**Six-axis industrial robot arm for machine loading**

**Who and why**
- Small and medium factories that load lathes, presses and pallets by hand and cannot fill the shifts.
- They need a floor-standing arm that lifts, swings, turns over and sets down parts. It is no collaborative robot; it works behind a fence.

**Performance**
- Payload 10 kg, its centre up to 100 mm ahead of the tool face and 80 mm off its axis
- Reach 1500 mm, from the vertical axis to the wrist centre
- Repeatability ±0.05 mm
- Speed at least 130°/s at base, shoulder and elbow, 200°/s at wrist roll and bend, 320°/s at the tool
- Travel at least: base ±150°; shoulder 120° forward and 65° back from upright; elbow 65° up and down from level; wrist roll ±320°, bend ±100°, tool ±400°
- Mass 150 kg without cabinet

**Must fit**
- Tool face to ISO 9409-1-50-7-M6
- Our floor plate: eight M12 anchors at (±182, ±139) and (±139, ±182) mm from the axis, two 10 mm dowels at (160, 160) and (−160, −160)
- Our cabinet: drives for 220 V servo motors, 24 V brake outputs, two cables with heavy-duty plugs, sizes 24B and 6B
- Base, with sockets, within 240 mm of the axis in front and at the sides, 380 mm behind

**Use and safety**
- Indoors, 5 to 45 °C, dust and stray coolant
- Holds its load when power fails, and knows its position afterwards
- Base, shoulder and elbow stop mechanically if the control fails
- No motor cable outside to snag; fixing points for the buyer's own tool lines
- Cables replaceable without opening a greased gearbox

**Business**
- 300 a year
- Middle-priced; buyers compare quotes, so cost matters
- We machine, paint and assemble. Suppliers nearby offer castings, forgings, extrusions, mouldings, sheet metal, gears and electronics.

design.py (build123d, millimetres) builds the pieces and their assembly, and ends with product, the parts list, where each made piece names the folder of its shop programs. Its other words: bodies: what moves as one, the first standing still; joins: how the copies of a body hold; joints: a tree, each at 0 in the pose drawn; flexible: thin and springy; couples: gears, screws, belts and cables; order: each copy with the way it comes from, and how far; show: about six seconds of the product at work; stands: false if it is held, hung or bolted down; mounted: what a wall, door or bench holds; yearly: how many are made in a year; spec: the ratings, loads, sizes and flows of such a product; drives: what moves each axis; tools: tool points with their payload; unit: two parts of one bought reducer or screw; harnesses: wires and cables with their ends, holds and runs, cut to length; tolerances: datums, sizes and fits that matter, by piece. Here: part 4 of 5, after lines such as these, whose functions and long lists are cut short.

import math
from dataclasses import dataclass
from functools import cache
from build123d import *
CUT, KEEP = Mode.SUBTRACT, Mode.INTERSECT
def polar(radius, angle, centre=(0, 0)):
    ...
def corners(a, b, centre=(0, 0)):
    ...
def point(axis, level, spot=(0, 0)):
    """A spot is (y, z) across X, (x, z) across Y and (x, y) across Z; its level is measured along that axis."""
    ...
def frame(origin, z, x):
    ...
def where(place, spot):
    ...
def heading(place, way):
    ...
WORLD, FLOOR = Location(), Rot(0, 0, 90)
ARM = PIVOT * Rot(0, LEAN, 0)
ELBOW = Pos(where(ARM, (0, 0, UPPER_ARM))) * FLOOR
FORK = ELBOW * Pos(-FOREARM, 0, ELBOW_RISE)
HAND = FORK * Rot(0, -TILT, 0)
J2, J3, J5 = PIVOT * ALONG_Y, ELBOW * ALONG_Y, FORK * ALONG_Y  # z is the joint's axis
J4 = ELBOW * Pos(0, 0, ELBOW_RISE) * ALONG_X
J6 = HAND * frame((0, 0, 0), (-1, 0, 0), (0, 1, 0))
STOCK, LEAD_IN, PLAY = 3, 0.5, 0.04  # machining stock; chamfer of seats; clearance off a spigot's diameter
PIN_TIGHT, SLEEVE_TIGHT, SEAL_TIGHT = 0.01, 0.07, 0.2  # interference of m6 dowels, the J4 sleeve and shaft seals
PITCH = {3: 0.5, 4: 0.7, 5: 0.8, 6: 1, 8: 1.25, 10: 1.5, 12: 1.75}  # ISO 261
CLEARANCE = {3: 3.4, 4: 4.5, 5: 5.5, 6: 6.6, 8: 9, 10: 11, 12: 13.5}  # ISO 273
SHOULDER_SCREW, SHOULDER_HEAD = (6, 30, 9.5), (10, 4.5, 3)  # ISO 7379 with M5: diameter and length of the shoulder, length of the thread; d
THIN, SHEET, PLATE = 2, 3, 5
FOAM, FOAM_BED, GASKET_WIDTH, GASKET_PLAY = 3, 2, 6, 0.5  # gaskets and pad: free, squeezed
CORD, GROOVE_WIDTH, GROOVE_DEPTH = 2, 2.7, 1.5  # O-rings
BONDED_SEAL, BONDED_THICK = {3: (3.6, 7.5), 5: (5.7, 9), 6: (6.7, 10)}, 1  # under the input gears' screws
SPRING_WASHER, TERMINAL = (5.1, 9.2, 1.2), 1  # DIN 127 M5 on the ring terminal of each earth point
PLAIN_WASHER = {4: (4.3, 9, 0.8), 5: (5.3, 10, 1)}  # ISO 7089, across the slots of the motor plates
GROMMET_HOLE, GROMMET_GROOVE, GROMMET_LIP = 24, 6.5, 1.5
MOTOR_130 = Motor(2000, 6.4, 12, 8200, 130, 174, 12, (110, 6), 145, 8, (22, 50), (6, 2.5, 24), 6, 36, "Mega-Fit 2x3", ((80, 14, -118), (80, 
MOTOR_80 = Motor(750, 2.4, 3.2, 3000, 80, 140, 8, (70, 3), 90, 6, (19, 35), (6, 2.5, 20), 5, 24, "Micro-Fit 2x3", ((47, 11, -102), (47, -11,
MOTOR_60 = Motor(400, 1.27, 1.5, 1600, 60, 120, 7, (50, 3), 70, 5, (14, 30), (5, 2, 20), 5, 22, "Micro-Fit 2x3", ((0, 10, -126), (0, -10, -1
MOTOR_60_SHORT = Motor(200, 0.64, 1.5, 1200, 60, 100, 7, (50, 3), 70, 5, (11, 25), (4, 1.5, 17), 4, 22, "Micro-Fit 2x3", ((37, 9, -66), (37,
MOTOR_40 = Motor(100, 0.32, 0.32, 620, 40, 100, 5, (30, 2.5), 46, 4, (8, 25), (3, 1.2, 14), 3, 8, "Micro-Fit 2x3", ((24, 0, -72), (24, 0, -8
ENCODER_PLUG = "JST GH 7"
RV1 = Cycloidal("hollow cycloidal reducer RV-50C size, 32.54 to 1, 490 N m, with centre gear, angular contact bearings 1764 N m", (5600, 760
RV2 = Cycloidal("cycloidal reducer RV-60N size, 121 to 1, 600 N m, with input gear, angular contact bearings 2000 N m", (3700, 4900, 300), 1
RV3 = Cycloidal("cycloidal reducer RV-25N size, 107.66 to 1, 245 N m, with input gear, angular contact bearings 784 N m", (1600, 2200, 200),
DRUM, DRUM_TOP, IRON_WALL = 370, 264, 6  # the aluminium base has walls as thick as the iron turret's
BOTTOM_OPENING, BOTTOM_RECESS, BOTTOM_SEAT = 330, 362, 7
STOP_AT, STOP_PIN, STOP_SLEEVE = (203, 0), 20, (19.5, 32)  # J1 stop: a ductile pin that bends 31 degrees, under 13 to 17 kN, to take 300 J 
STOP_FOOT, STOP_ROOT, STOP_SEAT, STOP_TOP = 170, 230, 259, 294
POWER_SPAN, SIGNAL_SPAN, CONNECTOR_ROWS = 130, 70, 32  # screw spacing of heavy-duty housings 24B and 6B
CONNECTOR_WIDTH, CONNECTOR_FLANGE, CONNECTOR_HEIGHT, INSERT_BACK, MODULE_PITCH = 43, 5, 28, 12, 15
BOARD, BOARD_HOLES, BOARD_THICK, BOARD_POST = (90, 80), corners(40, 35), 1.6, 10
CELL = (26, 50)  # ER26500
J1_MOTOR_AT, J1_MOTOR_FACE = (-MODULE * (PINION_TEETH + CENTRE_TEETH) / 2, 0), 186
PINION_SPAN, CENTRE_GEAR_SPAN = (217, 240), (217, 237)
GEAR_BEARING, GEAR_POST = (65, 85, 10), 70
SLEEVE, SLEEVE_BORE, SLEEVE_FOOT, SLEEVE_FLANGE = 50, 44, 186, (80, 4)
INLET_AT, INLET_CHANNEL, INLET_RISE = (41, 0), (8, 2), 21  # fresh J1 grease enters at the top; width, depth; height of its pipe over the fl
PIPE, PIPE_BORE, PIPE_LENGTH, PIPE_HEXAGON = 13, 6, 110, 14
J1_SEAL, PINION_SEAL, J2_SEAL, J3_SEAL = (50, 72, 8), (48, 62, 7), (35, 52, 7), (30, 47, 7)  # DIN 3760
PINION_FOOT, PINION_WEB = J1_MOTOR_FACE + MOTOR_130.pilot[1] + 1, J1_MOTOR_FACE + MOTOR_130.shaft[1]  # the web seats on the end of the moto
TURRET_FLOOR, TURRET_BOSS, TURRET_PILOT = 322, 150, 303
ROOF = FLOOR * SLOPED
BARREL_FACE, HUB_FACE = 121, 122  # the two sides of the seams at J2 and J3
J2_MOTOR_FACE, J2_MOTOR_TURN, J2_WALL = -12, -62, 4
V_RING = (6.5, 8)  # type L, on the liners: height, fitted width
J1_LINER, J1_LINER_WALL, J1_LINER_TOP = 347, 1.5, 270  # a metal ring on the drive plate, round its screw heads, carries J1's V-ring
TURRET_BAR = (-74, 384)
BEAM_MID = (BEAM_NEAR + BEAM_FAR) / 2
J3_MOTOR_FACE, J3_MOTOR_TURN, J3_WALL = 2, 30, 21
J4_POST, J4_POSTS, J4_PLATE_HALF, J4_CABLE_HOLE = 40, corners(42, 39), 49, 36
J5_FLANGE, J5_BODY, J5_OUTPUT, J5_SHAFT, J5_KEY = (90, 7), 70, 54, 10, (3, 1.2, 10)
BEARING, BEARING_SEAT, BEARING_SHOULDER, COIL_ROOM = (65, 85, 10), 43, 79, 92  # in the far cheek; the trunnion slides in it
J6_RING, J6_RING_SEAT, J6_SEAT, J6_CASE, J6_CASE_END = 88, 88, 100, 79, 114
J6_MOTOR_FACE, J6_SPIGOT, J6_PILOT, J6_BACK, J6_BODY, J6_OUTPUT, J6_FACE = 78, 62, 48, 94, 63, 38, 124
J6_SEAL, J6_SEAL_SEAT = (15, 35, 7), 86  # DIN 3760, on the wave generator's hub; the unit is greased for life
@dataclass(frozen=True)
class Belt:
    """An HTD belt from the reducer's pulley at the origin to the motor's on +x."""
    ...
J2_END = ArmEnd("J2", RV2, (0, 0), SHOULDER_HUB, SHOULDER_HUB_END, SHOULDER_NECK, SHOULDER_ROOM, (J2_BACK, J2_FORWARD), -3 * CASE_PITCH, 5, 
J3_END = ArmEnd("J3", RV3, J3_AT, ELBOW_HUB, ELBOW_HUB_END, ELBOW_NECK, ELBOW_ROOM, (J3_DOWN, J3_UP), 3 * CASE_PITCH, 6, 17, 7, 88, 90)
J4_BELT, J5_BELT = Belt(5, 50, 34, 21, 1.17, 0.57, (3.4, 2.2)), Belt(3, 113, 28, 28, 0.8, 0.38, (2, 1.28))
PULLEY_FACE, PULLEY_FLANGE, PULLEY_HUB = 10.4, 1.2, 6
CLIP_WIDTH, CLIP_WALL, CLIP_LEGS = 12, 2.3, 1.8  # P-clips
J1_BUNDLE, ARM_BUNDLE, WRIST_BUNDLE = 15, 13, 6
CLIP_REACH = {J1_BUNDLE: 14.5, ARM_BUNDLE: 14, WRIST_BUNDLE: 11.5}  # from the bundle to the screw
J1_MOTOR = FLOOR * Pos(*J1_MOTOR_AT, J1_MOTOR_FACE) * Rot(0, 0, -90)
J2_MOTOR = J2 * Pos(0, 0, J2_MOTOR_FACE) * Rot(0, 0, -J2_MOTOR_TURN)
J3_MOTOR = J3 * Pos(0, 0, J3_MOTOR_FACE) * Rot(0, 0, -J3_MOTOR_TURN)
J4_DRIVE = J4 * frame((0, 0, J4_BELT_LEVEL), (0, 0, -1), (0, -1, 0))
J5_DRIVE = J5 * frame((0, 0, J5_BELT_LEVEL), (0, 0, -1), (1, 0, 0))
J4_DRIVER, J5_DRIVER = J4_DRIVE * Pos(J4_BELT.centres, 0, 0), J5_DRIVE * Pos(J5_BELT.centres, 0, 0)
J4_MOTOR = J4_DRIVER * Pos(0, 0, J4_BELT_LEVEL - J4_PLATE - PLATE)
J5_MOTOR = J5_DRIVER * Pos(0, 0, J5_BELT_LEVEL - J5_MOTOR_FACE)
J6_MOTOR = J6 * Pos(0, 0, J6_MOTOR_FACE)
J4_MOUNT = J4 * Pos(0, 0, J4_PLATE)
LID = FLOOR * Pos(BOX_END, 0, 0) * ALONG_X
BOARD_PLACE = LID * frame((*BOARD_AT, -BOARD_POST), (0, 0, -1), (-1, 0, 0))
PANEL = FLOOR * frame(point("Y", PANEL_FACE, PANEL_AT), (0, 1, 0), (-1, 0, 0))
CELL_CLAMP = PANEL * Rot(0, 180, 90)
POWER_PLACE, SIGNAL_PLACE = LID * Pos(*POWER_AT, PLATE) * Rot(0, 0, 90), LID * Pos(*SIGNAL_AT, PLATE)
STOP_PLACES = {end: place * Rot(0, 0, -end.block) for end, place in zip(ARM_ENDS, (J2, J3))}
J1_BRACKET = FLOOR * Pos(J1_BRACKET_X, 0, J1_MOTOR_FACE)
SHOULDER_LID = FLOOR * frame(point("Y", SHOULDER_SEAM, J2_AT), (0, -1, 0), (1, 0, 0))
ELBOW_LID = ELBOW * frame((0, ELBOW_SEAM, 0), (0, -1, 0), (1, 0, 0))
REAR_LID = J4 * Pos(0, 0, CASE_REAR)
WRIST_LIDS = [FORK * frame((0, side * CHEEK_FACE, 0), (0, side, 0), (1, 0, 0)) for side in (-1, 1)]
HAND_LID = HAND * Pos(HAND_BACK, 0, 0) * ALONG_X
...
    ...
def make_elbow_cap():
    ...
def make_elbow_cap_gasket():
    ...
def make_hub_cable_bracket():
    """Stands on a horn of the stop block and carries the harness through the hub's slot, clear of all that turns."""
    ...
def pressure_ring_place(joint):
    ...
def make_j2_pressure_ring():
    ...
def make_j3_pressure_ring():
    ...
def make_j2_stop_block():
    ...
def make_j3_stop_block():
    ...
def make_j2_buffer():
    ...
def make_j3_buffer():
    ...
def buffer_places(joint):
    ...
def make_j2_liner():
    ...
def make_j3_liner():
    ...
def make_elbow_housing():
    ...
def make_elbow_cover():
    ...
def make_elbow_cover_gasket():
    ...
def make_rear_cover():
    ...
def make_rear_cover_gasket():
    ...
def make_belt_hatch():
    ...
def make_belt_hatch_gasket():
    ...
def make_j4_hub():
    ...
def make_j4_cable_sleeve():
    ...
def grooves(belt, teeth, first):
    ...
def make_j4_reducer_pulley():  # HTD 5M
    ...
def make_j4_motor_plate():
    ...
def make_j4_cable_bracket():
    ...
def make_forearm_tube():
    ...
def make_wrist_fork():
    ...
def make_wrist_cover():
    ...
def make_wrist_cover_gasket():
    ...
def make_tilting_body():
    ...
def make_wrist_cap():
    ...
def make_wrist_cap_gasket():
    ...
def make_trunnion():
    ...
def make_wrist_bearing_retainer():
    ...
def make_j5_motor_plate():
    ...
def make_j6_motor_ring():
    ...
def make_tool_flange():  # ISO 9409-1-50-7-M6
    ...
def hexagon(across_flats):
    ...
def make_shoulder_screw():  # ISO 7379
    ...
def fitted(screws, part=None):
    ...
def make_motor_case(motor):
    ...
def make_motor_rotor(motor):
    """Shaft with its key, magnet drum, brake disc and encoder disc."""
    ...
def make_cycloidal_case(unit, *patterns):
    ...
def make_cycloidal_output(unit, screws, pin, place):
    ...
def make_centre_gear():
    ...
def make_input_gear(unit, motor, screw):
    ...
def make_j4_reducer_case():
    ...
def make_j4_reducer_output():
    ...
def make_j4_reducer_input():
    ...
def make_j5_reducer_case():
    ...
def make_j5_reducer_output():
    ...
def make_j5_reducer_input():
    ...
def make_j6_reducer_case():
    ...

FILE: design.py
def make_j6_reducer_output():
    r = (J6_OUTPUT - PLAY) / 2
    with BuildPart() as output:
        turned([(0, J6_FACE), (r, J6_FACE, -LEAD_IN), (r, J6_BACK + 1), (r - 1, J6_BACK + 1), (r - 1, J6_SEAT + 11), (0, J6_SEAT + 11)])
        tapped(FLANGE_SCREWS, J6)
        dowelled(J6_DOWEL, J6)
    return output.part


def make_j6_wave_generator():
    d, end = MOTOR_40.shaft
    r, foot, web = J6_SEAL[0] / 2, J6_SEAL_SEAT - J6_MOTOR_FACE - 2, end + J6_WAVE_SCREW.grip - BONDED_THICK
    with BuildPart() as generator:
        turned([(0, foot), (r - 0.7, foot), (r, foot + 2), (r, web), (0, web)])
        rod(J6_OUTPUT - 2.4, "Z", end - 8, end - 1)
        prism(keyed_bore(d, MOTOR_40.key), "Z", 0, end, CUT)
        cleared(J6_WAVE_SCREW, J6_MOTOR)
    return generator.part


SET_SCREW = (3, 4)  # ISO 4026, on the shaft beside its key


@dataclass(frozen=True)
class Pulley:
    belt: Belt
    on_motor: bool
    bore: int
    key: tuple
    flanges: tuple  # sides that have one: -1 is toward the motor or reducer
    hub: int = PULLEY_HUB

    @property
    def teeth(self):
        return self.belt.driver if self.on_motor else self.belt.driven

    @property
    def screw_level(self):
        return -PULLEY_FACE / 2 - PULLEY_FLANGE - self.hub / 2 if self.hub else 0


PULLEYS = {  # a belt slides on over the open side of its reducer's pulley
    "J4 motor pulley": (Pulley(J4_BELT, True, MOTOR_60.shaft[0], MOTOR_60.key, (-1, 1)), J4_DRIVER),
    "J5 motor pulley": (Pulley(J5_BELT, True, MOTOR_60_SHORT.shaft[0], MOTOR_60_SHORT.key, (1,)), J5_DRIVER),
    "J5 reducer pulley": (Pulley(J5_BELT, False, J5_SHAFT, J5_KEY, (-1,), 0), J5_DRIVE),
}


def make_pulley(name):
    size = PULLEYS[name][0]
    tip, face = size.belt.radius(size.teeth) - size.belt.land, PULLEY_FACE / 2
    side = face + PULLEY_FLANGE
    with BuildPart() as pulley:
        rod(2 * tip, "Z", -face, face)
        prism(grooves(size.belt, size.teeth, size.belt.first_groove(size.on_motor)), "Z", -face, face, CUT)
        for way in size.flanges:
            rod(2 * tip + 5, "Z", way * face, way * side)
        if size.hub:
            rod(size.bore + 2 * SET_SCREW[1] + 2, "Z", -side - size.hub, -face)
        prism(keyed_bore(size.bore, size.key), "Z", -side - size.hub, side, CUT)
        rod(SET_SCREW[0], "Y", 0, tip + 1, (0, size.screw_level), CUT)
    return pulley.part


@cache
def make_set_screw():
    d, length = SET_SCREW
    with BuildPart() as screw:
        turned([(0, -length), (d / 2, -length, -0.35), (d / 2, 0), (0, 0)])
        prism(hexagon(d / 2), "Z", -1.5, 0, CUT)
    return screw.part


def belt_point(belt, s, h):
    """The point that lies s along the loop, clockwise from the top of the reducer's pulley, and h outside the pitch line."""
    r1, r2, a = belt.radius(belt.driven), belt.radius(belt.driver), belt.slant
    run, wrap = belt.centres * math.cos(a), r2 * (math.pi - 2 * a)
    if s < run:
        return polar(s, -math.degrees(a), polar(r1 + h, 90 - math.degrees(a)))
    if s < run + wrap:
        return polar(r2 + h, 90 - math.degrees(a + (s - run) / r2), (belt.centres, 0))
    if s < 2 * run + wrap:
        return polar(run + wrap - s, math.degrees(a), polar(r2 + h, math.degrees(a) - 90, (belt.centres, 0)))
    return polar(r1 + h, math.degrees(a - (s - 2 * run - wrap) / r1) - 90)


def make_belt(belt):
    width, depth = belt.groove
    tooth = [(-0.49, 0), (-0.42, 0.5), (-0.2, 0.88), (0.2, 0.88), (0.42, 0.5), (0.49, 0)]
    inside = [belt_point(belt, (k + 0.5) * belt.pitch + u * width, -belt.land - v * depth) for k in range(belt.teeth) for u, v in tooth]
    r1, r2, top = belt.radius(belt.driven) + belt.back, belt.radius(belt.driver) + belt.back, 90 - math.degrees(belt.slant)
    far = (belt.centres, 0)
    with BuildPart() as loop:
        with BuildSketch(Plane.XY.offset(-belt.width / 2)):
            with BuildLine():
                ThreePointArc(polar(r1, top), (-r1, 0), polar(r1, -top))
                Line(polar(r1, -top), polar(r2, -top, far))
                ThreePointArc(polar(r2, -top, far), polar(r2, 0, far), polar(r2, top, far))
                Line(polar(r2, top, far), polar(r1, top))
            make_face()
            Polygon(*inside[::-1], align=None, mode=CUT)
        extrude(amount=belt.width)
    return loop.part


def make_bearing_ring(size, inner):
    bore, outside, width = size
    middle = (bore + outside) / 4
    with BuildPart() as race:
        if inner:
            turned([(bore / 2, 0, -0.3), (middle - 1.2, 0), (middle - 1.2, 2), (middle + 1, 2, 1), (middle + 1, width - 2, 1), (middle - 1.2, width - 2), (middle - 1.2, width), (bore / 2, width, -0.3)])
        else:
            turned([(outside / 2, 0, -0.3), (middle - 1.1, 0), (middle - 1.1, 1.9), (middle + 1.1, 1.9, 1), (middle + 1.1, width - 1.9, 1), (middle - 1.1, width - 1.9), (middle - 1.1, width), (outside / 2, width, -0.3)])
    return race.part


def make_shaft_seal(size):  # DIN 3760 A
    shaft, outside, width = size
    r, rim = shaft / 2, (outside + SEAL_TIGHT) / 2
    with BuildPart() as seal:
        turned([(r + 1.5, 0), (rim, 0, -LEAD_IN), (rim, width), (rim - 1.5, width), (rim - 1.5, 1.5), (r + 3, 1.5), (r + 2.5, width - 1), (r + 1, width - 1), (r - 0.2, width - 2.5)])
    return seal.part


@cache
def make_o_ring(bore):
    with BuildPart() as cord:
        Torus((bore + CORD) / 2, CORD / 2)
    return cord.part


@cache
def make_washer(bore, outside, thickness):
    with BuildPart() as washer:
        rod(outside, "Z", 0, thickness)
        rod(bore, "Z", 0, thickness, mode=CUT)
    return washer.part


def under_head(screw):
    return screw.mouths(WORLD)[0] * Pos(0, 0, screw.grip - BONDED_THICK)


def slot_washers(screws):
    return [mouth * Pos(0, 0, PLATE) * make_washer(*PLAIN_WASHER[screws.d]) for mouth in screws.mouths(WORLD)]


def make_lock_nut():  # ISO 7040 M5
    with BuildPart() as nut:
        prism(hexagon(8), "Z", 0, 4.7)
        turned([(0, 4.7), (3.75, 4.7), (3.75, 6.2, 0.6), (0, 6.2)])
        rod(J1_CLIP_SCREW.d, "Z", 0, 6.2, mode=CUT)
    return nut.part


@cache
def make_dowel(d, length):
    with BuildPart() as pin:
        turned([(0, -length), ((d + PIN_TIGHT) / 2, -length, -0.1 * d), ((d + PIN_TIGHT) / 2, 0, -0.1 * d), (0, 0)])
    return pin.part


def pinned(pins):
    return fitted(pins, make_dowel(pins.d, pins.length))


def make_v_ring(shaft):
    """Drawn as fitted, stretched by a tenth."""
    (high, wide), r = V_RING, shaft / 2
    with BuildPart() as seal:
        turned([(r, 0), (r + 0.6 * high, 0), (r + 0.6 * high, wide / 2), (r + 2, wide / 2), (r + high, wide - 0.8), (r + high - 0.6, wide + 0.2), (r, wide / 2 + 0.5)])
    return seal.part


@cache
def make_grommet():
    r, face = GROMMET_HOLE / 2, GROMMET_GROOVE / 2
    half = [(r, face), (r + GROMMET_LIP, face), (r, face + 2 * GROMMET_LIP), (r - 2, face + 2 * GROMMET_LIP), (r - 3, 1), (ARM_BUNDLE / 2, 1)]
    with BuildPart() as grommet:
        turned(half + [(radius, -level) for radius, level in half[::-1]])
    return grommet.part


@cache
def make_grease_pipe():
    with BuildPart() as pipe:
        rod(DRAIN_PIPE.d, "Z", -DRAIN_PIPE.length, 0)
        rod(PIPE, "Z", 0, PIPE_LENGTH)
        prism(hexagon(PIPE_HEXAGON), "Z", PIPE_LENGTH - 12, PIPE_LENGTH)
        rod(PIPE_BORE, "Z", -DRAIN_PIPE.length, PIPE_LENGTH, mode=CUT)
        rod(J1_PLUG.d, "Z", PIPE_LENGTH - J1_PLUG.thread, PIPE_LENGTH, mode=CUT)
    return pipe.part


def make_grease_elbow():
    half, mouth = PIPE_HEXAGON / 2, INLET_PIPE.level
    with BuildPart() as elbow:
        rod(INLET_ELBOW.d, "Z", -INLET_ELBOW.length, 0)
        rod(PIPE, "Z", 0, INLET_RISE)
        prism(rect(-half, half, -half, mouth), "Z", INLET_RISE - half, INLET_RISE + half)
        rod(PIPE_BORE, "Z", -INLET_ELBOW.length, INLET_RISE + PIPE_BORE / 2 + 1, mode=CUT)
        rod(PIPE_BORE - 1, "Y", 0, mouth, (0, INLET_RISE), CUT)
        rod(INLET_PIPE.d, "Y", mouth - INLET_PIPE.length - 1, mouth, (0, INLET_RISE), CUT)
    return elbow.part


def make_grease_nipple():  # DIN 71412 A
    with BuildPart() as nipple:
        rod(J1_NIPPLE.d, "Z", -J1_NIPPLE.length, 0)
        prism(hexagon(11), "Z", 0, 3)
        turned([(0, 3), (3, 3), (2.45, 4.4), (2.45, 5.8), (3.25, 6.8), (3.25, 7.9), (1.6, 10.5), (0, 10.5)])
        rod(2.5, "Z", -J1_NIPPLE.length, 9, mode=CUT)  # up to its ball
    return nipple.part


@cache
def make_lifting_eye():  # DIN 580 M10
    with BuildPart() as eye:
        turned([(0, -EYE_THREAD.length), (5, -EYE_THREAD.length, -0.8), (5, 0), (12.5, 0), (12.5, 3), (7, 8), (0, 8)])
        with Locations(Plane.XZ.shift_origin((0, 0, 23.5))):
            Torus(18, 4.5)
    return eye.part


def make_standoff(studs, length, across_flats):
    with BuildPart() as standoff:
        prism(hexagon(across_flats), "Z", 0, length)
        rod(studs.d, "Z", -studs.length, 0)
        rod(studs.d, "Z", length - 2.2 * studs.d, length, mode=CUT)
    return standoff.part


@cache
def make_p_clip(d):
    centre, reach = (0, d / 2 + CLIP_WALL), CLIP_REACH[d]
    with BuildPart() as clip:
        rod(d + 2 * CLIP_WALL - 0.2, "Y", -CLIP_WIDTH / 2, CLIP_WIDTH / 2, centre)
        prism(outline([(0, -CLIP_WIDTH / 2), (reach + 6, -CLIP_WIDTH / 2, 4), (reach + 6, CLIP_WIDTH / 2, 4), (0, CLIP_WIDTH / 2)]), "Z", 0, CLIP_LEGS)
        rod(d, "Y", -CLIP_WIDTH, CLIP_WIDTH, centre, CUT)
        rod(5.3, "Z", 0, CLIP_LEGS, (reach, 0), CUT)
    return clip.part


def make_heavy_duty_socket(span, contacts):
    """A bulkhead housing with two locking levers and its pin insert."""
    half, side = span / 2 - 6, CONNECTOR_WIDTH / 2
    with BuildPart() as socket:
        prism(pad((span / 2 + 5, side), 4), "Z", 0, CONNECTOR_FLANGE)
        prism(pad((half, side), 4), "Z", 0, CONNECTOR_HEIGHT)
        prism(pad((half - 4, side - 4.5), 2), "Z", -INSERT_BACK, 0)
        prism(pad((half - 4, side - 4), 2), "Z", 12, CONNECTOR_HEIGHT, CUT)
        prism(discs(CLEARANCE[4], *corners(span / 2, CONNECTOR_ROWS / 2)), "Z", 0, CONNECTOR_FLANGE, CUT)
        columns = contacts // 4
        prism(discs(2.5, *[((2 * half - 18) * (i / (columns - 1) - 0.5), 7 * j - 10.5) for i in range(columns) for j in range(4)]), "Z", 12, CONNECTOR_HEIGHT - 4)
        for end in (-1, 1):
            for face in (-1, 1):
                prism(slot(9, (end * (half - 16), 16), (end * (half + 4), 34)), "Y", face * side, face * (side + 2))
            rod(7, "Y", -side, side, (end * (half - 3), 34))
    return socket.part


@cache
def make_cell():
    d, length = CELL
    with BuildPart() as cell:
        turned([(0, -length / 2), (d / 2, -length / 2, 1), (d / 2, length / 2, 1), (0, length / 2)], "Y")
    return cell.part


def make_encoder_board():
    with BuildPart() as board:
        prism(pad((BOARD[0] / 2, BOARD[1] / 2)), "Z", 0, BOARD_THICK)
        prism(discs(3.2, *BOARD_HOLES), "Z", 0, BOARD_THICK, CUT)
    return board.part


CELL_PLACES = [CELL_CLAMP * Pos(side * (CELL[0] / 2 + 0.3), 0, CELL[0] / 2 + FOAM_BED) for side in (-1, 1)]
PILOT_RING, FACE_RING = -2 * GROOVE_DEPTH, CORD / 2 - GROOVE_DEPTH

if __name__ == "__main__":
    assembly = Compound(children=[
        FLOOR * make_base(),  # Base-1
        FLOOR * make_drive_plate(),  # Drive plate-1
        FLOOR * Pos(0, 0, BOTTOM_SEAT - THIN) * make_bottom_plate(),  # Bottom plate-1
        FLOOR * Pos(STOP_AT) * make_j1_stop_pin(),  # J1 stop pin-1

        FLOOR * Pos(*STOP_AT, STOP_SEAT) * make_washer(*STOP_SLEEVE, STOP_TOP - STOP_SEAT),  # J1 stop sleeve-1
        FLOOR * make_j1_liner(),  # J1 liner-1
        FLOOR * Pos(0, 0, DRUM_TOP) * make_v_ring(J1_LINER),  # J1 V-ring-1
        LID * make_connector_lid(),  # Connector lid-1
        LID * make_connector_lid_gasket(),  # Connector lid gasket-1
        POWER_PLACE * make_heavy_duty_socket(POWER_SPAN, 36),  # Power socket-1
        SIGNAL_PLACE * make_heavy_duty_socket(SIGNAL_SPAN, 24),  # Signal socket-1
        *fitted(BOARD_STUDS, make_standoff(BOARD_STUDS, BOARD_POST, 5.5)),  # Board standoff
        BOARD_PLACE * make_encoder_board(),  # Encoder board-1
        PANEL * make_battery_panel(),  # Battery panel-1
        PANEL * make_battery_panel_gasket(),  # Battery panel gasket-1
        CELL_CLAMP * make_battery_clamp(),  # Battery clamp-1
        CELL_CLAMP * make_battery_pad(),  # Battery pad-1
        *[place * make_cell() for place in CELL_PLACES],  # Encoder backup cell
        J1_BRACKET * make_j1_cable_bracket(),  # J1 cable bracket-1
        J1_CLIP * make_p_clip(J1_BUNDLE),  # J1 cable clip-1
        J1_CLIP_SCREW.mouths(WORLD)[0] * Rot(180, 0, 0) * make_lock_nut(),  # J1 clip nut-1
        J1_MOTOR * make_motor_case(MOTOR_130),  # J1 motor-1
        J1_MOTOR * Rot(0, 0, 90) * make_motor_rotor(MOTOR_130),  # J1 motor rotor-1
        FLOOR * Pos(J1_MOTOR_AT) * make_j1_pinion(),  # J1 pinion-1
        under_head(PINION_SCREW) * make_washer(*BONDED_SEAL[PINION_SCREW.d], BONDED_THICK),  # J1 gear sealing washer-1
        FLOOR * Pos(*J1_MOTOR_AT, PINION_FOOT) * make_shaft_seal(PINION_SEAL),  # J1 input seal-1
        FLOOR * make_cycloidal_case(RV1, J1_CASE_SCREWS),  # J1 reducer case-1
        FLOOR * make_cycloidal_output(RV1, TURRET_SCREWS, J1_DOWEL, FLOOR),  # J1 reducer output-1
        FLOOR * make_centre_gear(),  # J1 centre gear-1
        FLOOR * Pos(0, 0, CENTRE_GEAR_SPAN[0]) * make_bearing_ring(GEAR_BEARING, True),  # Centre gear bearing inner ring-1
        FLOOR * Pos(0, 0, CENTRE_GEAR_SPAN[0]) * make_bearing_ring(GEAR_BEARING, False),  # Centre gear bearing outer ring-1
        FLOOR * Pos(0, 0, J1_MOTOR_FACE + 1) * make_shaft_seal(J1_SEAL),  # J1 sleeve seal-1
        FLOOR * Pos(0, 0, RV1.seat - 5) * make_o_ring(RV1.pilot + PILOT_RING),  # J1 pilot O-ring-1
        FLOOR * Pos(0, 0, RV1.face + FACE_RING) * make_o_ring(RV1.face_ring),  # J1 face O-ring-1
        *[place * Pos(0, 0, -FACE_RING) * make_o_ring(MOTOR_130.pilot[0]) for place in (J1_MOTOR, J2_MOTOR)],  # Motor O-ring
        FLOOR * make_turret(),  # Turret-1
        FLOOR * make_j1_cable_sleeve(),  # J1 cable sleeve-1
        FLOOR * Pos(0, 0, TURRET_FLOOR + FACE_RING) * make_o_ring(SLEEVE),  # J1 sleeve O-ring-1
        ROOF * make_turret_lid(),  # Turret lid-1
        ROOF * make_turret_lid_gasket(),  # Turret lid gasket-1
        SHOULDER_LID * make_shoulder_cover(),  # Shoulder cover-1
        SHOULDER_LID * make_shoulder_cover_gasket(),  # Shoulder cover gasket-1
        FLOOR * Pos(*INLET_AT, TURRET_FLOOR) * make_grease_elbow(),  # Grease elbow-1
        *[copy for port in (DRAIN_PIPE, INLET_PIPE) for copy in fitted(port, make_grease_pipe())],  # Grease pipe
        *fitted(J1_NIPPLE, make_grease_nipple()),  # Grease nipple
        *[place * make_grommet() for place in PIPE_GROMMETS + ARM_GROMMETS],  # Grommet
        *[FLOOR * Pos(*spot, eyes.level) * make_lifting_eye() for eyes in (EYE_THREAD, FAR_EYE_THREADS) for spot in eyes.spots],  # Lifting eye
        J2_MOTOR * make_motor_case(MOTOR_130),  # J2 motor-1
        J2_MOTOR * make_motor_rotor(MOTOR_130),  # J2 motor rotor-1
        J2_MOTOR * make_input_gear(RV2, MOTOR_130, J2_GEAR_SCREW),  # J2 input gear-1
        under_head(J2_GEAR_SCREW) * make_washer(*BONDED_SEAL[J2_GEAR_SCREW.d], BONDED_THICK),  # J2 gear sealing washer-1
        STOP_PLACES[J2_END] * make_cycloidal_case(RV2, J2_CASE_SCREWS, J2_STOP_SCREWS),  # J2 reducer case-1
        J2 * make_cycloidal_output(RV2, J2_ARM_SCREWS, J2_DOWEL, J2),  # J2 reducer output-1
        J2 * Pos(0, 0, J2_WALL - J2_SEAL[2]) * make_shaft_seal(J2_SEAL),  # J2 input seal-1
        J2 * Pos(0, 0, RV2.seat - 5) * make_o_ring(RV2.pilot + PILOT_RING),  # J2 pilot O-ring-1
        J2 * Pos(0, 0, RV2.face + FACE_RING) * make_o_ring(RV2.face_ring),  # J2 face O-ring-1
        STOP_PLACES[J2_END] * make_j2_stop_block(),  # J2 stop block-1
        *[place * make_j2_buffer() for place in buffer_places(J2_END)],  # J2 buffer
        J2 * make_j2_liner(),  # J2 liner-1
        J2 * Pos(0, 0, BARREL_FACE) * make_v_ring(J2_END.liner),  # J2 V-ring-1
        ARM * make_upper_arm(),  # Upper arm-1
        SHOULDER_CAP * make_shoulder_cap(),  # Shoulder cap-1
        SHOULDER_CAP * make_shoulder_cap_gasket(),  # Shoulder cap gasket-1
        ELBOW_CAP * make_elbow_cap(),  # Elbow cap-1
        ELBOW_CAP * make_elbow_cap_gasket(),  # Elbow cap gasket-1
        *[place * make_hub_cable_bracket() for place in HUB_BRACKETS.values()],  # Hub cable bracket
        pressure_ring_place(J2_END) * make_j2_pressure_ring(),  # J2 pressure ring-1
        pressure_ring_place(J3_END) * make_j3_pressure_ring(),  # J3 pressure ring-1
        *[place * make_p_clip(ARM_BUNDLE) for place in (*ARM_CLIPS, *HUB_CLIPS.values())],  # Arm cable clip
        STOP_PLACES[J3_END] * make_j3_stop_block(),  # J3 stop block-1
        *[place * make_j3_buffer() for place in buffer_places(J3_END)],  # J3 buffer
        J3 * make_j3_liner(),  # J3 liner-1
        J3 * Pos(0, 0, BARREL_FACE) * make_v_ring(J3_END.liner),  # J3 V-ring-1
        ELBOW * make_elbow_housing(),  # Elbow housing-1
        ELBOW_LID * make_elbow_cover(),  # Elbow cover-1
        ELBOW_LID * make_elbow_cover_gasket(),  # Elbow cover gasket-1
        REAR_LID * make_rear_cover(),  # Elbow rear cover-1
        REAR_LID * make_rear_cover_gasket(),  # Elbow rear gasket-1
        HATCH * make_belt_hatch(),  # Belt hatch-1
        HATCH * make_belt_hatch_gasket(),  # Belt hatch gasket-1
        J3_MOTOR * make_motor_case(MOTOR_80),  # J3 motor-1
        J3_MOTOR * make_motor_rotor(MOTOR_80),  # J3 motor rotor-1
        J3_MOTOR * make_input_gear(RV3, MOTOR_80, J3_GEAR_SCREW),  # J3 input gear-1
        under_head(J3_GEAR_SCREW) * make_washer(*BONDED_SEAL[J3_GEAR_SCREW.d], BONDED_THICK),  # J3 gear sealing washer-1
        STOP_PLACES[J3_END] * make_cycloidal_case(RV3, J3_CASE_SCREWS, J3_STOP_SCREWS),  # J3 reducer case-1
        J3 * make_cycloidal_output(RV3, J3_ARM_SCREWS, J3_DOWEL, J3),  # J3 reducer output-1
        J3 * Pos(0, 0, J3_WALL - J3_SEAL[2] - 1) * make_shaft_seal(J3_SEAL),  # J3 input seal-1
        J3 * Pos(0, 0, RV3.seat - 5) * make_o_ring(RV3.pilot + PILOT_RING),  # J3 pilot O-ring-1
        J3 * Pos(0, 0, RV3.face + FACE_RING) * make_o_ring(RV3.face_ring),  # J3 face O-ring-1
        J4 * make_j4_reducer_case(),  # J4 reducer case-1
        J4 * make_j4_reducer_output(),  # J4 reducer output-1
        J4 * make_j4_reducer_input(),  # J4 wave generator-1
        J4 * make_j4_reducer_pulley(),  # J4 reducer pulley-1
        J4_DRIVE * make_belt(J4_BELT),  # J4 belt-1
        J4_DRIVER * make_pulley("J4 motor pulley"),  # J4 motor pulley-1
        J4_MOTOR * make_motor_case(MOTOR_60),  # J4 motor-1
        J4_MOTOR * make_motor_rotor(MOTOR_60),  # J4 motor rotor-1
        J4_MOUNT * make_j4_motor_plate(),  # J4 motor plate-1
        *fitted(J4_POST_STUDS, make_standoff(J4_POST_STUDS, J4_POST, 10)),  # J4 standoff
        J4_MOUNT * Pos(0, 0, PLATE) * make_j4_cable_bracket(),  # J4 cable bracket-1
        J4 * make_j4_hub(),  # J4 hub-1
        J4 * make_j4_cable_sleeve(),  # J4 cable sleeve-1
        J4 * make_forearm_tube(),  # Forearm tube-1
        FORK * make_wrist_fork(),  # Wrist fork-1
        *[place * cover for cover in [make_wrist_cover()] for place in WRIST_LIDS],  # Wrist cover
        *[place * make_wrist_cover_gasket() for place in WRIST_LIDS],  # Wrist cover gasket
        J5_MOTOR * make_motor_case(MOTOR_60_SHORT),  # J5 motor-1
        J5_MOTOR * make_motor_rotor(MOTOR_60_SHORT),  # J5 motor rotor-1
        J5_MOTOR * make_j5_motor_plate(),  # J5 motor plate-1
        J5_DRIVER * make_pulley("J5 motor pulley"),  # J5 motor pulley-1
        J5_DRIVE * make_belt(J5_BELT),  # J5 belt-1
        J5_DRIVE * make_pulley("J5 reducer pulley"),  # J5 reducer pulley-1
        *[place * frame((0, size.bore / 2 + SET_SCREW[1], size.screw_level), (0, 1, 0), (1, 0, 0)) * make_set_screw() for size, place in PULLEYS.values()],  # Pulley set screw with thread lock
        J5 * make_j5_reducer_case(),  # J5 reducer case-1
        J5 * make_j5_reducer_output(),  # J5 reducer output-1
        J5 * make_j5_reducer_input(),  # J5 wave generator-1
        TRUNNION * make_trunnion(),  # Wrist trunnion-1
        J5 * Pos(0, 0, BEARING_SEAT) * make_bearing_ring(BEARING, True),  # Wrist bearing inner ring-1
        J5 * Pos(0, 0, BEARING_SEAT) * make_bearing_ring(BEARING, False),  # Wrist bearing outer ring-1
        J5 * make_wrist_bearing_retainer(),  # Wrist bearing retainer-1
        *[place * make_p_clip(WRIST_BUNDLE) for place in (WRIST_CLIP, HAND_CLIP)],  # Wrist cable clip
        HAND * make_tilting_body(),  # Tilting body-1
        HAND_LID * make_wrist_cap(),  # Wrist cap-1
        HAND_LID * make_wrist_cap_gasket(),  # Wrist cap gasket-1
        J6 * make_j6_motor_ring(),  # J6 motor ring-1
        J6_MOTOR * make_motor_case(MOTOR_40),  # J6 motor-1
        J6_MOTOR * make_motor_rotor(MOTOR_40),  # J6 motor rotor-1
        J6_MOTOR * make_j6_wave_generator(),  # J6 wave generator-1
        under_head(J6_WAVE_SCREW) * make_washer(*BONDED_SEAL[J6_WAVE_SCREW.d], BONDED_THICK),  # J6 gear sealing washer-1
        J6 * Pos(0, 0, J6_SEAL_SEAT) * make_shaft_seal(J6_SEAL),  # J6 input seal-1
        J6 * Pos(0, 0, J6_SEAT + FACE_RING) * make_o_ring(J6_PILOT),  # J6 pilot O-ring-1
        J6 * make_j6_reducer_case(),  # J6 reducer case-1
        J6 * make_j6_reducer_output(),  # J6 reducer output-1
        J6 * make_tool_flange(),  # Tool flange-1
        *fitted(BOTTOM_SCREWS),  # Bottom plate screw
        *fitted(DECK_SCREWS),  # Drive plate screw
        *fitted(LID_SCREWS),  # Connector lid screw
        *fitted(PANEL_SCREWS),  # Battery panel screw
        *fitted(CELL_SCREWS),  # Battery clamp screw
        *fitted(EARTH_SCREW),  # Earth screw
        *fitted(POWER_SCREWS),  # Power socket screw
        *fitted(SIGNAL_SCREWS),  # Signal socket screw
        *fitted(BOARD_SCREWS),  # Board screw
        *fitted(J1_CASE_SCREWS),  # J1 case screw
        *fitted(J1_MOTOR_SCREWS),  # J1 motor screw
        *fitted(J1_PLUG),  # J1 drain plug
        *fitted(J1_BRACKET_SCREWS),  # J1 bracket screw
        *fitted(J1_CLIP_SCREW),  # J1 clip screw
        *fitted(PINION_SCREW),  # J1 pinion screw with thread lock
        *fitted(TURRET_SCREWS),  # Turret screw
        *fitted(SLEEVE_SCREWS),  # J1 sleeve screw
        *fitted(TURRET_EARTH_SCREWS),  # Turret earth screw
        *fitted(ROOF_SCREWS),  # Turret lid screw
        *fitted(J2_CASE_SCREWS),  # J2 case screw
        *fitted(J2_STOP_SCREWS),  # J2 stop screw
        *fitted(J2_BUFFER_SCREWS, make_shoulder_screw()),  # J2 buffer screw
        *fitted(J2_BRACKET_SCREWS),  # J2 bracket screw
        *fitted(J2_CLIP_SCREW),  # J2 clip screw
        *fitted(J2_MOTOR_SCREWS),  # J2 motor screw
        *fitted(J2_PLUG),  # J2 grease plug
        *fitted(SHOULDER_COVER_SCREWS),  # Shoulder cover screw
        *fitted(J2_GEAR_SCREW),  # J2 gear screw with thread lock
        *fitted(J2_ARM_SCREWS),  # J2 output screw
        *fitted(J3_ARM_SCREWS),  # J3 output screw
        *fitted(J2_VENT),  # J2 vent plug
        *fitted(J3_VENT),  # J3 vent plug
        *fitted(SHOULDER_CAP_SCREWS),  # Shoulder cap screw
        *fitted(ELBOW_CAP_SCREWS),  # Elbow cap screw
        *fitted(ARM_CLIP_BOLTS),  # Arm clip screw
        *fitted(ARM_EARTH_SCREW),  # Arm earth screw
        *fitted(J3_CASE_SCREWS),  # J3 case screw
        *fitted(J3_STOP_SCREWS),  # J3 stop screw
        *fitted(J3_BUFFER_SCREWS, make_shoulder_screw()),  # J3 buffer screw
        *fitted(J3_BRACKET_SCREWS),  # J3 bracket screw
        *fitted(J3_CLIP_SCREW),  # J3 clip screw
        *fitted(HATCH_SCREWS),  # Belt hatch screw
        *fitted(ELBOW_EARTH_SCREWS),  # Elbow earth screw
        *fitted(J3_MOTOR_SCREWS),  # J3 motor screw
        *fitted(J3_PLUG),  # J3 grease plug
        *fitted(ELBOW_COVER_SCREWS),  # Elbow cover screw
        *fitted(REAR_COVER_SCREWS),  # Rear cover screw
        *fitted(J4_CASE_SCREWS),  # J4 case screw
        *fitted(J4_MOTOR_SCREWS),  # J4 motor screw
        *fitted(J4_BRACKET_SCREWS),  # J4 bracket screw
        *fitted(J4_PLATE_SCREWS),  # J4 plate screw
        *fitted(J3_GEAR_SCREW),  # J3 gear screw with thread lock
        *fitted(J4_PULLEY_SCREWS),  # J4 pulley screw with thread lock
        *fitted(J4_HUB_SCREWS),  # J4 hub screw
        *fitted(TUBE_SCREWS),  # Tube root screw
        *fitted(FORK_SCREWS),  # Fork screw
        *fitted(J5_CASE_SCREWS),  # J5 case screw
        *fitted(J5_MOTOR_SCREWS),  # J5 motor screw
        *fitted(J5_PLATE_BOLTS),  # J5 plate screw
        *fitted(TRUNNION_SCREWS),  # Trunnion screw
        *fitted(RETAINER_SCREWS),  # Bearing retainer screw
        *fitted(HAND_CLIP_BOLT),  # Trunnion clip screw
        *fitted(WRIST_EARTH_SCREW),  # Fork earth screw
        *fitted(WRIST_CLIP_BOLT),  # Wrist clip screw
        *fitted(NEAR_COVER_SCREWS),  # Belt cover screw
        *fitted(FAR_COVER_SCREWS),  # Cable cover screw
        *fitted(J5_OUTPUT_SCREWS),  # J5 output screw
        *fitted(HAND_CAP_SCREWS),  # Wrist cap screw
        *fitted(J6_RING_SCREWS),  # J6 ring screw
        *fitted(J6_CASE_SCREWS),  # J6 case screw
        *fitted(J6_MOTOR_SCREWS),  # J6 motor screw
        *fitted(J6_WAVE_SCREW),  # J6 generator screw with thread lock
        *fitted(FLANGE_SCREWS),  # Tool flange screw
        *[mouth * Pos(0, 0, TERMINAL) * make_washer(*SPRING_WASHER) for screws in EARTH_SCREWS for mouth in screws.mouths(WORLD)],  # Earth washer
        *slot_washers(J4_PLATE_SCREWS),  # J4 plate washer
        *slot_washers(J5_PLATE_BOLTS),  # J5 plate washer
        *pinned(DECK_DOWELS),  # Drive plate dowel
        *pinned(J1_DOWEL),  # J1 dowel
        *pinned(J2_DOWEL),  # J2 dowel
        *pinned(J3_DOWEL),  # J3 dowel
        *pinned(J4_DOWEL),  # J4 dowel
        *pinned(TUBE_DOWEL),  # Tube root dowel
        *pinned(FORK_DOWEL),  # Fork dowel
        *pinned(J5_DOWEL),  # J5 dowel
        *pinned(RING_DOWEL),  # J6 ring dowel
        *pinned(J6_DOWEL),  # J6 dowel
    ])


# ======== The product

ORANGE, DUCTILE, CAST_ALUMINIUM, ALUMINIUM, STEEL = "#ff8a1c paint", "ductile iron", "aluminium A356", "aluminium 6061-T6", "mild steel S235"  # A356 links, base and drive plate are aged to T6

SCREWS_ON = {
    "base": [BOTTOM_SCREWS, DECK_SCREWS, LID_SCREWS, PANEL_SCREWS, CELL_SCREWS, EARTH_SCREW, POWER_SCREWS, SIGNAL_SCREWS, BOARD_SCREWS, J1_CASE_SCREWS, J1_MOTOR_SCREWS, J1_PLUG, J1_BRACKET_SCREWS, J1_CLIP_SCREW],
    "J1 rotor": [PINION_SCREW],
    "turret": [TURRET_SCREWS, SLEEVE_SCREWS, TURRET_EARTH_SCREWS, ROOF_SCREWS, J2_CASE_SCREWS, J2_STOP_SCREWS, J2_BUFFER_SCREWS, J2_BRACKET_SCREWS, J2_CLIP_SCREW, J2_MOTOR_SCREWS, J2_PLUG, SHOULDER_COVER_SCREWS],
    "J2 rotor": [J2_GEAR_SCREW],
    "upper arm": [J2_ARM_SCREWS, J3_ARM_SCREWS, J2_VENT, J3_VENT, SHOULDER_CAP_SCREWS, ELBOW_CAP_SCREWS, ARM_CLIP_BOLTS, ARM_EARTH_SCREW],
    "elbow": [J3_CASE_SCREWS, J3_STOP_SCREWS, J3_BUFFER_SCREWS, J3_BRACKET_SCREWS, J3_CLIP_SCREW, HATCH_SCREWS, ELBOW_EARTH_SCREWS, J3_MOTOR_SCREWS, J3_PLUG, ELBOW_COVER_SCREWS, REAR_COVER_SCREWS, J4_CASE_SCREWS, J4_MOTOR_SCREWS, J4_BRACKET_SCREWS, J4_PLATE_SCREWS],
    "J3 rotor": [J3_GEAR_SCREW],
    "J4 input": [J4_PULLEY_SCREWS],
    "forearm": [J4_HUB_SCREWS, TUBE_SCREWS, FORK_SCREWS, J5_CASE_SCREWS, J5_MOTOR_SCREWS, J5_PLATE_BOLTS, RETAINER_SCREWS, WRIST_EARTH_SCREW, WRIST_CLIP_BOLT, NEAR_COVER_SCREWS, FAR_COVER_SCREWS],
    "wrist": [J5_OUTPUT_SCREWS, TRUNNION_SCREWS, HAND_CLIP_BOLT, HAND_CAP_SCREWS, J6_RING_SCREWS, J6_CASE_SCREWS, J6_MOTOR_SCREWS],
    "J6 rotor": [J6_WAVE_SCREW],
    "flange": [FLANGE_SCREWS],
}
DOWELS_IN = {  # the piece that each pattern is pressed into
    "Base": DECK_DOWELS, "J1 reducer output": J1_DOWEL, "J2 reducer output": J2_DOWEL, "J3 reducer output": J3_DOWEL, "J4 reducer output": J4_DOWEL, "J4 hub": TUBE_DOWEL, "Wrist fork": FORK_DOWEL,
    "J5 reducer output": J5_DOWEL, "Tilting body": RING_DOWEL, "J6 reducer output": J6_DOWEL,
}
EARTH_WASHERS = {name: f"Earth washer-{k + 1}" for k, name in enumerate(name for screws in EARTH_SCREWS for name in screws.names)}
J4_WASHERS, J5_WASHERS = ("J4 plate washer", len(J4_PLATE_SCREWS.spots)), ("J5 plate washer", len(J5_PLATE_BOLTS.spots))


def made(name, material, finish):
    return {name: {"folder": name.lower().replace(" ", "_"), "material": material, "finish": finish}}


def bought(name, material, finish, grams, threads=()):
    return {"bought": name, "material": material, "finish": finish, "grams": grams, **({"threads": list(threads)} if threads else {})}


def thread(d, start, end, male=False, pitch=None):
    return {"male": male, "d": d, "pitch": pitch or PITCH[d], "from": [round(v, 3) for v in start], "to": [round(v, 3) for v in end]}


def threads_for(screws, piece, depth=None):
    return [thread(screws.d, mouth.position, where(mouth, (0, 0, -(depth or screws.thread)))) for mouth in screws.mouths(piece)]


def screw_entry(screws):
    if screws.kind == "DIN908":
        return bought("screw plug DIN908 M10x1 with captive sealing ring, steel, hexagon socket 5", STEEL, "zinc steel", 7, [thread(10, (0, 0, 0), (0, 0, -screws.length), True, 1)])
    if screws.kind == "ISO7379":
        return bought("hexagon socket shoulder screw ISO7379, shoulder {} x {}, thread M5, class 12.9".format(*SHOULDER_SCREW), "alloy steel", "blackened steel", 10, [thread(screws.d, (0, 0, -screws.grip), (0, 0, -screws.length), True)])
    return {"bought": f"{screws.kind} M{screws.d}x{screws.length}", "finish": ORANGE if screws in (TUBE_SCREWS, FORK_SCREWS) else "blackened steel"}  # the forearm's screw heads are painted over after fitting


def motor_entries(joint, motor):
    name = f"AC servo motor {motor.side} frame, 220 V, {motor.watts} W, {motor.torque} N m, 3000 rpm, with holding brake {motor.brake} N m and 23-bit absolute encoder"
    end = motor.shaft[1]
    return {f"{joint} motor": bought(name, "aluminium and steel", "black paint", round(0.75 * motor.grams)),
            f"{joint} motor rotor": bought(name, "alloy steel", "bright steel", round(0.25 * motor.grams), [thread(motor.end_screw, (0, 0, end), (0, 0, end - 2.5 * motor.end_screw))])}


def cycloidal_entries(joint, unit, gear_name, screws, place):
    return {f"{joint} reducer case": bought(unit.name, "alloy steel", "grey steel", unit.grams[0]),
            f"{joint} reducer output": bought(unit.name, "alloy steel", "bright steel", unit.grams[1], threads_for(screws, place)),
            f"{joint} {gear_name}": bought(unit.name, "case-hardened steel", "bright steel", unit.grams[2]),
            f"{joint} pilot O-ring": {"bought": f"ORING {unit.pilot + PILOT_RING:g}x{CORD}"},
            f"{joint} face O-ring": {"bought": f"ORING {unit.face_ring}x{CORD}"}}


def v_ring_entry(shaft):
    return bought(f"axial lip seal, V-ring type L for a {shaft} mm shaft, nbr", "rubber NBR", "black rubber", round(0.08 * shaft))


def arm_end_entries(end):
    return {**made(f"{end.name} stop block", "aluminium 7075-T6", "aluminium"), **made(f"{end.name} buffer", "TPU", "black plastic"), **made(f"{end.name} liner", "PA6", "black plastic"),
            **made(f"{end.name} pressure ring", "structural steel S355", "zinc steel"),
            f"{end.name} V-ring": v_ring_entry(end.liner)}


def seal_entry(size, grams):
    return bought("rotary shaft seal {} x {} x {}, type A, nbr".format(*size), "rubber NBR", "black rubber", grams)


def standoff_entry(studs, length, material, grams):
    ends = [thread(studs.d, (0, 0, 0), (0, 0, -studs.length), True), thread(studs.d, (0, 0, length), (0, 0, length - 2.2 * studs.d))]
    return bought(f"male-female hexagon standoff M{studs.d} x {length} + {studs.length}, {material}", material, material, grams, ends)


def clip_entry(d, grams):
    return bought(f"cushioned cable clamp for a {d} mm bundle, rubber-lined steel band {CLIP_WIDTH} wide, one hole", "zinc steel", "zinc steel", grams)


def pipe_thread(start, end, male=False):
    return thread(DRAIN_PIPE.d, start, end, male, DRAIN_PIPE.pitch)


def pulley_entry(size):
    name = f"timing pulley HTD {size.belt.pitch}M, {size.teeth} teeth, {size.belt.width} mm belt, bore {size.bore}, keyway, {('one flange', 'two flanges')[len(size.flanges) - 1]}"
    return bought(name, "aluminium 6061", "aluminium", round(0.3 * size.teeth * size.belt.pitch), [thread(SET_SCREW[0], (0, size.bore / 2, size.screw_level), (0, size.bore / 2 + SET_SCREW[1] + 1, size.screw_level))])


def belt_entry(belt, grams):
    return bought(f"timing belt HTD {belt.pitch}M, {belt.width} wide, endless, {belt.pitch * belt.teeth} long, {belt.teeth} teeth", "rubber CR", "black rubber", grams)


def copies(*items):
    """Names of copies: of a pattern of screws, of a single piece, or of (piece, count)."""
    names = []
    for item in items:
        if isinstance(item, Screws):
            names += item.names
        elif isinstance(item, tuple):
            names += [f"{item[0]}-{k + 1}" for k in range(item[1])]
        else:
            names.append(item if item[0] == "@" or item.rpartition("-")[2].isdigit() else f"{item}-1")
    return names


def body(name, items):
    """The copies of a body: its pieces with their dowels, and its screws with their washers."""
    names = copies(*items, *[pins for piece, pins in DOWELS_IN.items() if piece in items], *SCREWS_ON.get(name, []))
    return names + [EARTH_WASHERS[screw] for screw in names if screw in EARTH_WASHERS]


def put(items, way=None, travel=None):
    return {"put": copies(*(items if isinstance(items, list) else [items])), **({"from": list(way), "travel": travel} if way else {})}


def screw_in(screws, travel=None):
    return put(screws, screws.out, travel or screws.length + 15)


def earth_point(screws, travel):
    return [put(step, screws.out, travel) for step in ([EARTH_WASHERS[name] for name in screws.names], screws)]


def lead_in(items, *moves):
    return {**put(items), "path": [list(move) for move in moves]}


def screw_beside_tube(screws):
    """Each screw comes in from the side, between the tube's flanges."""
    return [lead_in(name, screws.out * (screws.length + 5), heading(screws.place, (*spot, 0))) for name, spot in zip(screws.names, screws.spots)]


def hang_on(name, belt, pulley):
    """The belt's wide end passes over the motor pulley's flange; it then goes in with the motor."""
    return lead_in(name, heading(pulley, (belt.centres, 0, 0)), heading(pulley, (0, 0, 30)))


def through_arm_hole(name, place, hole):
    across, _, along = point("Y", BEAM_MID, hole) - (ARM.inverse() * place).position
    return lead_in(name, heading(ARM, (0, 0, along)), heading(ARM, (across, 0, 0)), NEAR * 130)


def stretch_on(name):
    return {"put": copies(name), "in_place": "opened"}


def fit_out_barrel(end, ring_screws, deck_screws, buffer_screws):
    steps = [f"{end.name} stop block", ring_screws, deck_screws, (f"{end.name} buffer", 2), buffer_screws, f"{end.name} liner", f"{end.name} V-ring"]
    return [put(step, FAR, 180) for step in steps]


def close_with(cover, gasket, screws, travel):
    return [put(step, screws.out, travel) for step in (gasket, cover, screws)]


def group(name, *steps):
    return {"group": name, "steps": list(steps)}


def fits(*seats, position=0.05, face=None):
    """General tolerances, and the seats (diameter, axis, level, centre, band) that are held closer. A face (axis, level, spot) is datum A, and the first two seats are then B and C."""
    features = [{"at": list(point(axis, level, centre)), "d": d, "size": band, "position": position, "ra": 1.6} for d, axis, level, centre, band in seats]
    datums = [face, *[(axis, level, polar(d / 2, 45, centre)) for d, axis, level, centre, _ in seats[:2]]]
    return {"general": "ISO 2768-mK", "features": features, **({"datums": [list(point(*datum)) for datum in datums]} if face else {})}


def pin_holes(pins, piece=FLOOR):
    """The holes of a pattern of dowels as seats for fits()."""
    return [(pins.d, "Z", middle.Z, (middle.X, middle.Y), "H7") for middle in (where(mouth, (0, 0, -2)) for mouth in pins.mouths(piece))]


def hinge(name, on, moves, place, travel=None, way=1):
    return {"name": name, "type": "hinge", "on": on, "moves": moves, "at": list(place.position), "axis": list(heading(place, (0, 0, way))), **({"range": list(travel)} if travel else {})}


UP, DOWN, FAR, NEAR, REAR, FRONT = (heading(FLOOR, point(axis, sign)) for axis in "ZYX" for sign in (1, -1))
OUTWARD, MIDDLE = heading(J6, UP), (0, 0)

# ---- Wiring. Drives, controller and stop circuit stand in the cabinet; its two cables plug into the base.
# Motor rails: each servo drive gives three phases of 220 V and PE through one module of the power socket. Rated (peak) amps:
#   J1 10 (30) on 1.5 mm2, J2 10 (30) on AWG14, J3 4 (12) on AWG20, J4 2.6 (7.8) and J5 1.5 (4.5) on AWG22, J6 1 (3) on AWG24.
# Brake rail: 24 V DC from the controller's brake outputs, 0.9 A at most to each, on two more cores of the same module.
# Encoder rail: 5 V DC, 0.6 A, through the signal socket and the encoder board; each encoder has three screened pairs, for supply, RS-485 data and backup.
# Backup rail: 3.6 V from two lithium cells, each through a fuse and a diode on the board, and 100 ohms, to all encoders.
# Earth: a bonding wire runs from link to link as far as the fork, to a screw with a spring washer on each, beside the motors' own PE cores. The J6 motor's earths the tilting body.
# Screens: those of an encoder's three pairs meet in a solder sleeve behind each plug, whose one lead takes pin 7. The board keeps them apart from GND, and a wire bonds them to the base.
# J1 and J4 twist loose, greased PTFE wires along their axes. At J2 and J3 a bracket holds them under the hub's cap, from where they bend freely across the axis into the beam.
# At J5 they are a coil round the axis, which opens and closes like a clock spring.
# The stop buttons on cabinet and pendant open the drives' contactors and the brake outputs, so that all brakes hold.
MOTORS = {  # motor, place, wire, amps of a phase and of the brake
    1: (MOTOR_130, J1_MOTOR, "1.5 mm2", 10, 0.9), 2: (MOTOR_130, J2_MOTOR, "AWG14", 10, 0.9), 3: (MOTOR_80, J3_MOTOR, "AWG20", 4, 0.5),
    4: (MOTOR_60, J4_MOTOR, "AWG22", 2.6, 0.35), 5: (MOTOR_60_SHORT, J5_MOTOR, "AWG22", 1.5, 0.35), 6: (MOTOR_40, J6_MOTOR, "AWG24", 1, 0.3),
}
BOND = "AWG16 flex PTFE 600 V green-yellow"


def encoder_nets(axis):
    return "+5V", "GND", f"DATA{axis}_A", f"DATA{axis}_B", "VBAT", "GND", "SCREEN"


SIGNAL_NETS = ["+5V", "+5V", "GND", "GND", *[name for axis in MOTORS for name in encoder_nets(axis)[2:4]], "SCREEN", "SCREEN"]


def at(place, *spot):
    return [round(v, 1) for v in where(place, spot)]


def toward(place, *way):
    return [round(v, 3) for v in heading(place, way).normalized()]


def through(place, *spots):
    return [at(place, *spot) for spot in spots]


def tie(copy, place, spot, way, **words):
    return {"tie": copies(copy)[0], "at": at(place, *spot), "along": toward(place, *way), **words}


def beside(bar, *offset):
    return (Vector(bar[0]) + Vector(bar[1])) / 2 + Vector(offset)


def clip(copy, place, d):
    return {"by": copy, "at": at(place, 0, 0, d / 2 + CLIP_WALL), "along": toward(place, 0, 1, 0)}


def breakout(place, spot, way):
    return {"at": at(place, *spot), "along": toward(place, *way)}


def coil(place, radii, levels, angles):
    """A helix or spiral round Y, from the first of each pair to the second."""
    count = math.ceil(abs(angles[1] - angles[0]) / 30)
    stations = [[first + (last - first) * k / count for first, last in (radii, levels, angles)] for k in range(count + 1)]
    return [at(place, *point("Y", level, polar(radius, angle))) for radius, level, angle in stations]


def sleeved(*via):
    return {"via": list(via), "cover": "sleeve"}


def module_ends(*axes):
    return {f"module{axis}": {"on": "Power socket-1", "by": "spring", "at": at(POWER_PLACE, MODULE_PITCH * (axis - 3.5), 0, -INSERT_BACK), "out": list(FRONT), "row": list(FAR), "pitch": 4} for axis in axes}


def board_ends(*axes):
    return {f"board{axis}": {"board": "Encoder board-1", "ref": f"J{axis}", "keyed": "numbered sleeves"} for axis in axes}


def motor_socket(axis, k):
    motor, place = MOTORS[axis][:2]
    return {"on": f"J{axis} motor-1", "by": (motor.plug, ENCODER_PLUG)[k], "at": at(place, *motor.sockets[k]), "out": toward(place, *motor.out), "row": toward(place, 0, 1, 0)}


def motor_ends(*axes):
    return {f"motor{axis}": motor_socket(axis, 0) for axis in axes}


def encoder_ends(*axes):
    return {f"encoder{axis}": motor_socket(axis, 1) for axis in axes}


def frame_earth(side):
    return {"on": "Power socket-1", "by": "ferrule", "at": at(POWER_PLACE, side * 50, 0, -INSERT_BACK), "out": list(FRONT)}


def earth_ring(screws, k, *out):
    return {"on": screws.names[k], "by": "ring M5", "at": at(screws.mouths(WORLD)[k], 0, 0, 0), "out": toward(screws.place, *out), "row": list(screws.out)}


def turret_plugs(other, side, **words):
    """The arm's harness parts from the base's here, under the turret's lid."""
    return {f"turret {name}": {"body": "turret", "by": plug, "at": at(FLOOR, -20, 0, height), "out": toward(FLOOR, 0, side, 0), "row": list(REAR), "mates": f"{other}.turret {name}", **words}
            for name, plug, height in (("power", "Micro-Fit 2x12", 462), ("signal", "DF11 2x14", 446))}


def elbow_plugs(other, side):
    """The forearm's harness parts here, behind the elbow's rear cover, so that the J4 belt can pass over its end."""
    return {f"elbow {name}": {"body": "elbow", "by": plug, "at": at(ELBOW, 82, 5, height), "out": toward(ELBOW, 0, side, 0), "row": list(REAR), "mates": f"{other}.elbow {name}"}
            for name, plug, height in (("power", "Micro-Fit 2x6", 208), ("signal", "DF11 2x7", 190))}


def power_cores(axis):
    amps, brake = MOTORS[axis][3:]
    cores = (f"U{axis}", "brown", amps), (f"V{axis}", "black", amps), (f"W{axis}", "grey", amps), ("PE", "green-yellow", 0), (f"BRAKE{axis}", "red", brake), (f"BRAKE{axis}_0V", "blue", brake)
    return [[name, str(pin), str(pin), colour, load] for pin, (name, colour, load) in enumerate(cores, 1)]


def encoder_cores(axis):
    cores = zip(encoder_nets(axis), ("red", "black", "blue", "violet", "orange", "white", "grey"), (0.1, 0.1, 0.03, 0.03, 0.01, 0.01, 0))
    return [[name, str(pin), str(pin), colour, load] for pin, (name, colour, load) in enumerate(cores, 1)]


ELBOW_AXES, WRIST_AXES = (3, 4), (5, 6)
MOVING = (2, *ELBOW_AXES, *WRIST_AXES)


def terminals(where, axis):
    """The power end, the encoder end and the number of axes whose pins come first, at a place of the wiring."""
    if where in ("turret", "elbow"):
        return f"{where} power", f"{where} signal", axis - (ELBOW_AXES if where == "turret" else WRIST_AXES)[0]
    return (f"module{axis}", f"board{axis}", 0) if where == "lid" else (f"motor{axis}", f"encoder{axis}", 0)


def shifted(cores, first, last):
    return [[name, str(int(a) + first * len(cores)), str(int(b) + last * len(cores)), *rest] for name, a, b, *rest in cores]


def connections(start, ends, *earths):
    """The wires of each axis from start to its place in ends, and the bonding wire from earth point to earth point."""
    wires, cables = [["PE", f"{a}.1", f"{b}.1", BOND] for a, b in zip(earths, earths[1:])], []
    for end, axes in ends.items():
        for axis in axes:
            (power, signal, first), (motor, encoder, last) = terminals(start, axis), terminals(end, axis)
            wires += [[name, f"{power}.{a}", f"{motor}.{b}", f"{MOTORS[axis][2]} flex PTFE 600 V {colour}", amps] for name, a, b, colour, amps in shifted(power_cores(axis), first, last)]
            *cores, drain = shifted(encoder_cores(axis), first, last)
            cables += [{"kind": "2x0.14 screened twisted pair robot cable", "d": 2.3, "from": signal, "to": encoder, "cores": pair} for pair in (cores[:2], [*cores[2:4], drain], cores[4:])]  # thin-walled ETFE, with a served screen
    return {"wires": wires, "cables": cables}


HARNESSES = [
    {"name": "Base", "after": "Earth screw-1",
     "ends": {**module_ends(*MOVING), **board_ends(*MOVING), **motor_ends(2), **encoder_ends(2), **turret_plugs("Arm", -1), "frame": frame_earth(1), "turret earth": earth_ring(TURRET_EARTH_SCREWS, 0, 0, -1, 0)},
     "holds": {
         "power": breakout(FLOOR, (215, -38, 135), (-1, 0.2, -0.4)),
         "signal": breakout(FLOOR, (215, 30, 115), (-1, -0.2, -0.3)),
         "trunk": breakout(FLOOR, (140, 0, 72), (-1, 0, -0.6)),
         "base": clip("J1 cable clip-1", J1_CLIP, J1_BUNDLE),
         "turret": tie("Turret", FLOOR, (TURRET_BAR[0] + 11, -32, TURRET_BAR[1] + 5), (-0.4, -0.45, 0.8)),
         "lobe": breakout(FLOOR, (-118, -108, 394), (-0.2, -1, 0.3)),
     },
     "runs": [
         *[[f"module{axis}", 90, "power"] for axis in MOVING],
         *[[f"board{axis}", 80, "signal"] for axis in MOVING],
         ["frame", 100, "power"], sleeved("power", 112, "trunk"), sleeved("signal", 100, "trunk"),
         sleeved("trunk", 175, *through(FLOOR, (80, 0, 48), (32, 0, 66)), "base"),
         ["base", 320, *through(FLOOR, (5, 0, 190), (8, 6, 270), (-4, 0, 325), (-36, -14, 358)), "turret"],
         sleeved("turret", 110, *through(FLOOR, (-80, -54, 408), (-106, -82, 400)), "lobe"),
         ["lobe", 60, "motor2"], ["lobe", 70, "encoder2"],
         ["turret", 145, *through(FLOOR, (-66, -62, 428), (-42, -56, 458)), "turret power"], ["turret", 125, *through(FLOOR, (-62, -52, 422), (-40, -44, 444)), "turret signal"],
         ["turret", 150, *through(FLOOR, (-56, -60, 402), (-20, -82, 366), (0, -86, 335)), "turret earth"],
     ],
     **connections("lid", {"motor": (2,), "turret": MOVING[1:]}, "frame", "turret earth")},
    {"name": "Arm", "after": "J3 bracket screw-2",  # drawn in from the elbow to the turret through the open hubs, with both joints bolted up; it is renewed the same way
     "ends": {**turret_plugs("Base", 1, fitted_in_place=True), **motor_ends(*ELBOW_AXES), **encoder_ends(*ELBOW_AXES), **elbow_plugs("Forearm", 1),
              "turret earth": earth_ring(TURRET_EARTH_SCREWS, 1, 0, 1, 0), "arm earth": earth_ring(ARM_EARTH_SCREW, 0, 0, 0, 1), "elbow earth": earth_ring(ELBOW_EARTH_SCREWS, 0, 0, -1, 0)},
